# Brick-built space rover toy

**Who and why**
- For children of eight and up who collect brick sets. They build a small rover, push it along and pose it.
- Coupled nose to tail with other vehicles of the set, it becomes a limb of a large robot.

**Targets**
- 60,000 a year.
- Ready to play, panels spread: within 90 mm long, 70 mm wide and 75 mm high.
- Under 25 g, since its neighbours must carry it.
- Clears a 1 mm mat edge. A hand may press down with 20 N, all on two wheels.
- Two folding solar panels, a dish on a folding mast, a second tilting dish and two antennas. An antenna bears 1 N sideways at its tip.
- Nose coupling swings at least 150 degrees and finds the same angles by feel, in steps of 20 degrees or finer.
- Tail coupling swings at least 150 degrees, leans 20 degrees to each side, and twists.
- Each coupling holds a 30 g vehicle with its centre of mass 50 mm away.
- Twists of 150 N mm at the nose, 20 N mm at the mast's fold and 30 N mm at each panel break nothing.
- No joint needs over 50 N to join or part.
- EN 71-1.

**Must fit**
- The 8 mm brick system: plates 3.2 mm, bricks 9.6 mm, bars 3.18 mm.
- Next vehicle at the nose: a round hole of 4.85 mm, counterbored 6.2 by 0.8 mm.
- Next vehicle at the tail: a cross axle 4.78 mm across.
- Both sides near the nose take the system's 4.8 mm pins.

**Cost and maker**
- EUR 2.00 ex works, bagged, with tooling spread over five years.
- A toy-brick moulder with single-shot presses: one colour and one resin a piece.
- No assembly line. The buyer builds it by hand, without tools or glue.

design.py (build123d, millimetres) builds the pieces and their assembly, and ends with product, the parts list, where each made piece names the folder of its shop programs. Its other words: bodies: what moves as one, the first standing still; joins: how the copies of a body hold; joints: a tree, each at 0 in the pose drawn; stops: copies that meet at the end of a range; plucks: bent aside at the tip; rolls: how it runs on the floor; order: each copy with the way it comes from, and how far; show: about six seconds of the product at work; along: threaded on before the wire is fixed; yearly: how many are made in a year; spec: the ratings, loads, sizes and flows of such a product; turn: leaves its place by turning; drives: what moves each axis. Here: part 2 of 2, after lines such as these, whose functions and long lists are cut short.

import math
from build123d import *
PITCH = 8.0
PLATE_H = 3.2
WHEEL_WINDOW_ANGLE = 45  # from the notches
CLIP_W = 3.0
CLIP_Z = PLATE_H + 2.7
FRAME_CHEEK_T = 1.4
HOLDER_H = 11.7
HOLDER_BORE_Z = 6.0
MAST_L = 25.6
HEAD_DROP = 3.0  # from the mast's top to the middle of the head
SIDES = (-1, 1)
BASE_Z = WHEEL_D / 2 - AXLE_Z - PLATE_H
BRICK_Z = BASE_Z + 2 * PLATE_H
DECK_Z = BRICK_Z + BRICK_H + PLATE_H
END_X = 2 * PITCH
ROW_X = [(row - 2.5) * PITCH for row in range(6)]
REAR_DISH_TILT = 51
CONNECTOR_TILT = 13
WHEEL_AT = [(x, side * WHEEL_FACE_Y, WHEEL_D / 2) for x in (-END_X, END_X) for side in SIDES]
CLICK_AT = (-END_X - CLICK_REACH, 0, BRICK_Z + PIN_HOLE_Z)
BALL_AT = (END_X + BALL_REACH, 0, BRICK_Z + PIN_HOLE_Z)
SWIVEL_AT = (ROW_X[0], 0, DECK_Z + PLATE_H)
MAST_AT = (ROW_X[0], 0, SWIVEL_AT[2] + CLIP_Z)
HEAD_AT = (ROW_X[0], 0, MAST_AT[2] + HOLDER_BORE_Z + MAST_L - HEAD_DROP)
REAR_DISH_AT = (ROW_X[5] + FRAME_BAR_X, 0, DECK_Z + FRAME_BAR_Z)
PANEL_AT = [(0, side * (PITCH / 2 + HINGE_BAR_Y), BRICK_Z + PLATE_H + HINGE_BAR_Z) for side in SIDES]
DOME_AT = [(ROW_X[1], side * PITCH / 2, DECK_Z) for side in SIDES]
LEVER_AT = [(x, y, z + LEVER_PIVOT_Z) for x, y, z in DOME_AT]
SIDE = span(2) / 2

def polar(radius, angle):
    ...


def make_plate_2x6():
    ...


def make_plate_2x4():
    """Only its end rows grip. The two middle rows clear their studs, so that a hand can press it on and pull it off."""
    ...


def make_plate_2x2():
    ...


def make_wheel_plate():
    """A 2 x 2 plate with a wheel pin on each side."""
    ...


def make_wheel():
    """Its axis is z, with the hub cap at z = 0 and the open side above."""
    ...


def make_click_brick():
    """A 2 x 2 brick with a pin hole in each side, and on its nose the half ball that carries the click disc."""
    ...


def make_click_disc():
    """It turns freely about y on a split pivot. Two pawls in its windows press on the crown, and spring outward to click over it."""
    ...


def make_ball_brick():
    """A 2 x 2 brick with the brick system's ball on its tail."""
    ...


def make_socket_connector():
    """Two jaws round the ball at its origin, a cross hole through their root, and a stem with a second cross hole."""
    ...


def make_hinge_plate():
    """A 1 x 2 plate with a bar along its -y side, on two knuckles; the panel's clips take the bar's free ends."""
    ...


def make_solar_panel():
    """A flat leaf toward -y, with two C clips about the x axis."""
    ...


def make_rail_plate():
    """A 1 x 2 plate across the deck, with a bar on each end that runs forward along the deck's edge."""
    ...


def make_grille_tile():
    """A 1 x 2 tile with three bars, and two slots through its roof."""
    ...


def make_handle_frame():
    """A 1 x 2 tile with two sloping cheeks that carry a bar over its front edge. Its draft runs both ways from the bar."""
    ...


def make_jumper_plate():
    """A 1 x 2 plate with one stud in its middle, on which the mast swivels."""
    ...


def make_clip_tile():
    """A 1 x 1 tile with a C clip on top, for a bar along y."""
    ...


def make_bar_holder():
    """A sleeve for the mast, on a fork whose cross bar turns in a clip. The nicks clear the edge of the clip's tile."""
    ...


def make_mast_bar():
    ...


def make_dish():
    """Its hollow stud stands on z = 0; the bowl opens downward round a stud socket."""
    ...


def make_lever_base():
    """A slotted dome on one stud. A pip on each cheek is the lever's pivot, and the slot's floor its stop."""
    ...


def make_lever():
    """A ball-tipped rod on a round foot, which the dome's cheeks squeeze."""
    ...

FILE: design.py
if __name__ == "__main__":
    plate_2x2, wheel_plate, wheel = make_plate_2x2(), make_wheel_plate(), make_wheel()
    hinge_plate, solar_panel = make_hinge_plate(), make_solar_panel()
    clip_tile, dish, lever_base, lever = make_clip_tile(), make_dish(), make_lever_base(), make_lever()
    head = Location(HEAD_AT, (90, 90, 0)) * Location((0, 0, -CLIP_Z))
    rear_head = Location(REAR_DISH_AT, (0, 180 + REAR_DISH_TILT, 0)) * Location((0, 0, -CLIP_Z))
    # The far side repeats the near one
    assembly = Compound(children=[
        Location((0, 0, BASE_Z)) * make_plate_2x6(),  # Base plate-1
        *[Location((x, 0, BASE_Z + PLATE_H)) * wheel_plate for x in (-END_X, END_X)],  # Wheel plate
        Location((0, 0, BASE_Z + PLATE_H)) * plate_2x2,  # White plate-1
        Location((-END_X, 0, BRICK_Z)) * make_click_brick(),  # Click brick-1
        Location((END_X, 0, BRICK_Z)) * make_ball_brick(),  # Ball brick-1
        *[Location((0, 0, BRICK_Z + layer * PLATE_H)) * plate_2x2 for layer in (0, 2)],  # Grey plate
        *[Location((0, side * PITCH / 2, BRICK_Z + PLATE_H), (0, 0, 90 + 90 * side)) * hinge_plate for side in SIDES],  # Hinge plate
        Location((-END_X, 0, DECK_Z - PLATE_H)) * plate_2x2,  # White plate-2
        Location((PITCH, 0, DECK_Z - PLATE_H)) * make_plate_2x4(),  # Deck plate-1
        Location((ROW_X[0], 0, DECK_Z)) * make_jumper_plate(),  # Jumper plate-1
        Location((ROW_X[3], 0, DECK_Z)) * make_rail_plate(),  # Rail plate-1
        Location((ROW_X[4], 0, DECK_Z)) * make_grille_tile(),  # Grille tile-1
        Location((ROW_X[5], 0, DECK_Z)) * make_handle_frame(),  # Handle frame-1
        *[Location(at) * lever_base for at in DOME_AT],  # Lever base
        *[Location(at) * lever for at in LEVER_AT],  # Lever
        Location(SWIVEL_AT) * clip_tile,  # Orange clip tile-1
        Location(MAST_AT) * make_bar_holder(),  # Bar holder-1
        Location(MAST_AT) * Location((0, 0, HOLDER_BORE_Z)) * make_mast_bar(),  # Mast bar-1
        *[place * clip_tile for place in (head, rear_head)],  # Blue clip tile
        head * dish,  # Mast dish-1
        rear_head * dish,  # Rear dish-1
        *[Location(at, (0, 0, 90 + 90 * side)) * solar_panel for at, side in zip(PANEL_AT, SIDES)],  # Solar panel
        *[Location(at, (math.copysign(90, at[1]), 0, WHEEL_WINDOW_ANGLE)) * wheel for at in WHEEL_AT],  # Wheel
        Location(CLICK_AT) * make_click_disc(),  # Click disc-1
        Location(BALL_AT, (0, CONNECTOR_TILT, 0)) * make_socket_connector(),  # Socket connector-1
    ])


def moulded(folder, finish, material="ABS"):
    return {"folder": folder, "material": material, "finish": finish}


def joint(name, on, moves, at, axis, kind="hinge", **more):
    return {"name": name, "type": kind, "on": on, "moves": moves, "at": at, "axis": axis, **more}


def stops(name, ends, copy, *met):
    return [{"joint": name, "at": end, "between": [copy, other]} for end, other in zip(ends, met)]


def put(*copies, way=(0, 0, 1)):
    return {"put": list(copies), "from": way, "travel": 2 * PITCH}


def paired(name, first, second, way):
    """Two pieces that are pressed together in the hand, and then go on the rover as one."""
    return {"group": name, "steps": [{"put": [first]}, put(second, way=way)]}, put(f"@{name}", way=way)


def tilted(angle):
    """The direction that leans so far from upright toward the tail."""
    z, x = polar(1, angle)
    return x, 0, z


WHITE, GREY, BLUE, ORANGE, GOLD = (f"{colour} plastic" for colour in ("#f2f2f0", "#8e9194", "#14304f", "#ee7218", "#c39a28"))
NEAR, FAR_SIDE, FORWARD, UP = (0, -1, 0), (0, 1, 0), (-1, 0, 0), (0, 0, 1)
HANDS = ((1, "near"), (2, "far"))
WHEELS = [f"{end} {hand} wheel" for end in ("front", "rear") for _, hand in HANDS]

# Ranges, from the pose as drawn
CLICK_RANGE = (-21, 203)
MAST_RANGE = (-94, 94)
REAR_DISH_RANGE = (-48, 143)
PANEL_RANGE = (-105, 86)
LEVER_RANGE = (-90, 90)
TAIL_RANGE = {"tilt": (-28, 28), "lean": (-180, 180), "turn": (-10, 187)}  # lean is the endless twist about the neck
HEAD_TRAVEL = (HOLDER_H + CLIP_W / 2 + HEAD_DROP - HOLDER_BORE_Z - MAST_L, HEAD_DROP + CLIP_W / 2)
REAR_CLIP_TRAVEL = SIDE - FRAME_CHEEK_T - CLIP_W / 2

# Each piece of the chassis in the order of building, and the pieces whose studs it is pressed on
STACK = {
    "Wheel plate-1": ["Base plate-1"], "White plate-1": ["Base plate-1"], "Wheel plate-2": ["Base plate-1"],
    "Click brick-1": ["Wheel plate-1"], "Grey plate-1": ["White plate-1"], "Ball brick-1": ["Wheel plate-2"],
    "Hinge plate-1": ["Grey plate-1"], "Hinge plate-2": ["Grey plate-1"], "Grey plate-2": ["Hinge plate-1", "Hinge plate-2"],
    "White plate-2": ["Click brick-1"], "Deck plate-1": ["Grey plate-2", "Ball brick-1"],
    "Jumper plate-1": ["White plate-2"], "Rail plate-1": ["Deck plate-1"], "Grille tile-1": ["Deck plate-1"], "Handle frame-1": ["Deck plate-1"],
}
PRESSED = [
    *[(upper, lower) for upper, lowers in STACK.items() for lower in lowers],
    ("Mast bar-1", "Bar holder-1"), ("Mast dish-1", "Blue clip tile-1"), ("Rear dish-1", "Blue clip tile-2"),
]
# What snaps over a lip, bar, pip or ball, and turns there
SNAPPED = [
    *[(f"Wheel-{n}", f"Wheel plate-{(n + 1) // 2}") for n in range(1, 5)],
    *[(f"{piece}-{n}", f"{seat}-{n}") for n, _ in HANDS for piece, seat in (("Solar panel", "Hinge plate"), ("Lever", "Lever base"))],
    ("Bar holder-1", "Orange clip tile-1"), ("Blue clip tile-1", "Mast bar-1"), ("Blue clip tile-2", "Handle frame-1"),
    ("Click disc-1", "Click brick-1"), ("Socket connector-1", "Ball brick-1"),
]

product = {
    "name": "Brick-built space rover toy",
    "yearly": 60000,
    "pieces": {
        "Base plate": moulded("plate_2x6", WHITE),
        "Deck plate": moulded("plate_2x4", WHITE),
        "White plate": moulded("plate_2x2", WHITE),
        "Grey plate": moulded("plate_2x2", GREY),
        "Wheel plate": moulded("wheel_plate", WHITE),
        "Wheel": moulded("wheel", "black plastic"),
        "Click brick": moulded("click_brick", GREY),
        "Click disc": moulded("click_disc", GREY, "acetal (POM)"),
        "Ball brick": moulded("ball_brick", GREY),
        "Socket connector": moulded("socket_connector", WHITE),
        "Hinge plate": moulded("hinge_plate", GREY),
        "Solar panel": moulded("solar_panel", BLUE),
        "Jumper plate": moulded("jumper_plate", "clear #00b0a8 plastic"),  # the two clear pieces are of the transparent grade, MABS
        "Rail plate": moulded("rail_plate", BLUE),
        "Grille tile": moulded("grille_tile", ORANGE),
        "Handle frame": moulded("handle_frame", WHITE),
        "Lever base": moulded("lever_base", GOLD),
        "Lever": moulded("lever", GOLD),
        "Orange clip tile": moulded("clip_tile", ORANGE),
        "Blue clip tile": moulded("clip_tile", BLUE),
        "Bar holder": moulded("bar_holder", WHITE),
        "Mast bar": moulded("mast_bar", GREY),
        "Mast dish": moulded("dish", ORANGE),
        "Rear dish": moulded("dish", "clear #ff6a00 plastic"),
    },
    "bodies": {
        "chassis": ["Base plate-1", *STACK],
        **{name: [f"Wheel-{n}"] for n, name in enumerate(WHEELS, 1)},
        "click disc": ["Click disc-1"],
        "connector": ["Socket connector-1"],
        "mast foot": ["Orange clip tile-1"],
        "mast": ["Bar holder-1", "Mast bar-1"],
        "mast head": ["Blue clip tile-1", "Mast dish-1"],
        "rear dish": ["Blue clip tile-2", "Rear dish-1"],
        **{f"{hand} panel": [f"Solar panel-{n}"] for n, hand in HANDS},
        **{f"{hand} dome": [f"Lever base-{n}"] for n, hand in HANDS},
        **{f"{hand} lever": [f"Lever-{n}"] for n, hand in HANDS},
    },
    # The mast's foot and the domes are pressed on one stud each and turn there; they stand under holds_by alone
    "joins": [[*pair, "press"] for pair in PRESSED] + [[*pair, "snap"] for pair in SNAPPED],
    # At a friction of 0.3 the click joint holds about 100 N mm, the tail 50 to 85, a panel 30, the mast's hinge 20, a dome 9 and a lever 7.
    # Couplings and panels reach below the wheels, so the rover is picked up to swing them down.
    "joints": [
        *[joint(name, "chassis", name, at, FAR_SIDE) for name, at in zip(WHEELS, WHEEL_AT)],
        joint("click joint", "chassis", "click disc", CLICK_AT, NEAR, range=CLICK_RANGE, lifted=True, holds_by=["Click disc-1", "Click brick-1"]),
        joint("tail", "chassis", "connector", BALL_AT, FAR_SIDE, "ball", range=TAIL_RANGE, lifted=True, holds_by=["Socket connector-1", "Ball brick-1"]),
        joint("mast swivel", "chassis", "mast foot", SWIVEL_AT, UP, holds_by=["Orange clip tile-1", "Jumper plate-1"]),
        joint("mast hinge", "mast foot", "mast", MAST_AT, FAR_SIDE, range=MAST_RANGE, after={"click joint": 90, "near lever": 45, "far lever": 45, "mast head.slide": -1},
              holds_by=["Orange clip tile-1", "Bar holder-1"]),
        joint("mast head", "mast", "mast head", HEAD_AT, UP, "turn-slide", range=HEAD_TRAVEL, comes_out=True, holds_by=["Blue clip tile-1", "Mast bar-1"]),
        joint("rear dish", "chassis", "rear dish", REAR_DISH_AT, NEAR, "turn-slide", range={"slide": (-REAR_CLIP_TRAVEL, REAR_CLIP_TRAVEL), "turn": REAR_DISH_RANGE},
              holds_by=["Blue clip tile-2", "Handle frame-1"]),
        *[joint(f"{hand} panel", "chassis", f"{hand} panel", at, (side, 0, 0), range=PANEL_RANGE, lifted=True, holds_by=[f"Solar panel-{n}", f"Hinge plate-{n}"])
          for (n, hand), side, at in zip(HANDS, SIDES, PANEL_AT)],
        *[joint(f"{hand} dome", "chassis", f"{hand} dome", at, (0, 0, -side), holds_by=[f"Lever base-{n}", "White plate-2"])
          for (n, hand), side, at in zip(HANDS, SIDES, DOME_AT)],
        *[joint(f"{hand} lever", f"{hand} dome", f"{hand} lever", at, FAR_SIDE, range=LEVER_RANGE, after={f"{hand} dome": 45}, holds_by=[f"Lever-{n}", f"Lever base-{n}"])
          for (n, hand), at in zip(HANDS, LEVER_AT)],
    ],
    "plucks": [["Click disc-1", "Click brick-1"]],  # the crown's teeth bend the disc's two pawls aside at their noses
    "stops": [
        *stops("click joint", CLICK_RANGE, "Click disc-1", "Orange clip tile-1", "Base plate-1"),
        *stops("tail.turn", TAIL_RANGE["turn"], "Socket connector-1", "Rear dish-1", "Base plate-1"),
        *stops("mast hinge", MAST_RANGE, "Bar holder-1", "Orange clip tile-1", "Orange clip tile-1"),
        *stops("rear dish.turn", REAR_DISH_RANGE, "Rear dish-1", "Handle frame-1", "Grille tile-1"),
        *[stop for n, hand in HANDS for stop in stops(f"{hand} panel", PANEL_RANGE, f"Solar panel-{n}", "Base plate-1", "Rail plate-1")],
        *[stop for n, hand in HANDS for stop in stops(f"{hand} lever", LEVER_RANGE, f"Lever-{n}", f"Lever base-{n}", f"Lever base-{n}")],
    ],
    "drives": [],  # no axis is powered
    "rolls": {"along": FORWARD, "wheels": [[name, f"Wheel-{n}"] for n, name in enumerate(WHEELS, 1)]},
    "order": [
        {"put": ["Base plate-1"]},
        *[put(copy) for copy in STACK],
        *[step for n, hand in HANDS for step in paired(f"{hand} antenna", f"Lever base-{n}", f"Lever-{n}", UP)],
        put("Orange clip tile-1"),
        *paired("mast", "Bar holder-1", "Mast bar-1", UP),
        *paired("mast head", "Blue clip tile-1", "Mast dish-1", FORWARD),
        *paired("rear dish", "Blue clip tile-2", "Rear dish-1", tilted(REAR_DISH_TILT)),
        put("Socket connector-1", way=tilted(CONNECTOR_TILT)),
        put("Click disc-1", way=NEAR),
        # The wheels go on last, so that nothing is pressed home on their pins
        put("Solar panel-1", "Wheel-1", "Wheel-3", way=NEAR),
        put("Solar panel-2", "Wheel-2", "Wheel-4", way=FAR_SIDE),
    ],
    "show": [
        {"move": {"roll": 45}, "seconds": 1.2},
        {"move": {"near panel": 75, "far panel": 75, "rear dish.turn": 70, "mast head.turn": 80, "near lever": 35, "far lever": -25}, "seconds": 1.1},
        {"move": {"click joint": 90, "tail.turn": 90 - CONNECTOR_TILT, "mast swivel": 60, "mast hinge": -35, "mast head.turn": -40}, "seconds": 1.3},
        {"move": {"near panel": -25, "far panel": -25, "mast swivel": -50, "mast head.turn": 0, "tail.tilt": 12, "tail.lean": 12, "near dome": 45, "far dome": 45}, "seconds": 1.1},
        {"move": {"roll": 0, "near panel": 0, "far panel": 0, "rear dish.turn": 0, "click joint": 0, "tail.turn": 0, "tail.tilt": 0, "tail.lean": 0,
                  "mast swivel": 0, "mast hinge": 0, "near dome": 0, "far dome": 0, "near lever": 0, "far lever": 0}, "seconds": 1.5},
    ],
    "spec": {
        "grams": 19,
        "size": [80, None, 67],
        "loads": [
            {"joint": "click joint", "newton_metres": 0.15},
            {"joint": "mast hinge", "newton_metres": 0.02},
            *[{"joint": f"{hand} panel", "newton_metres": 0.03} for _, hand in HANDS],
        ],
    },
}
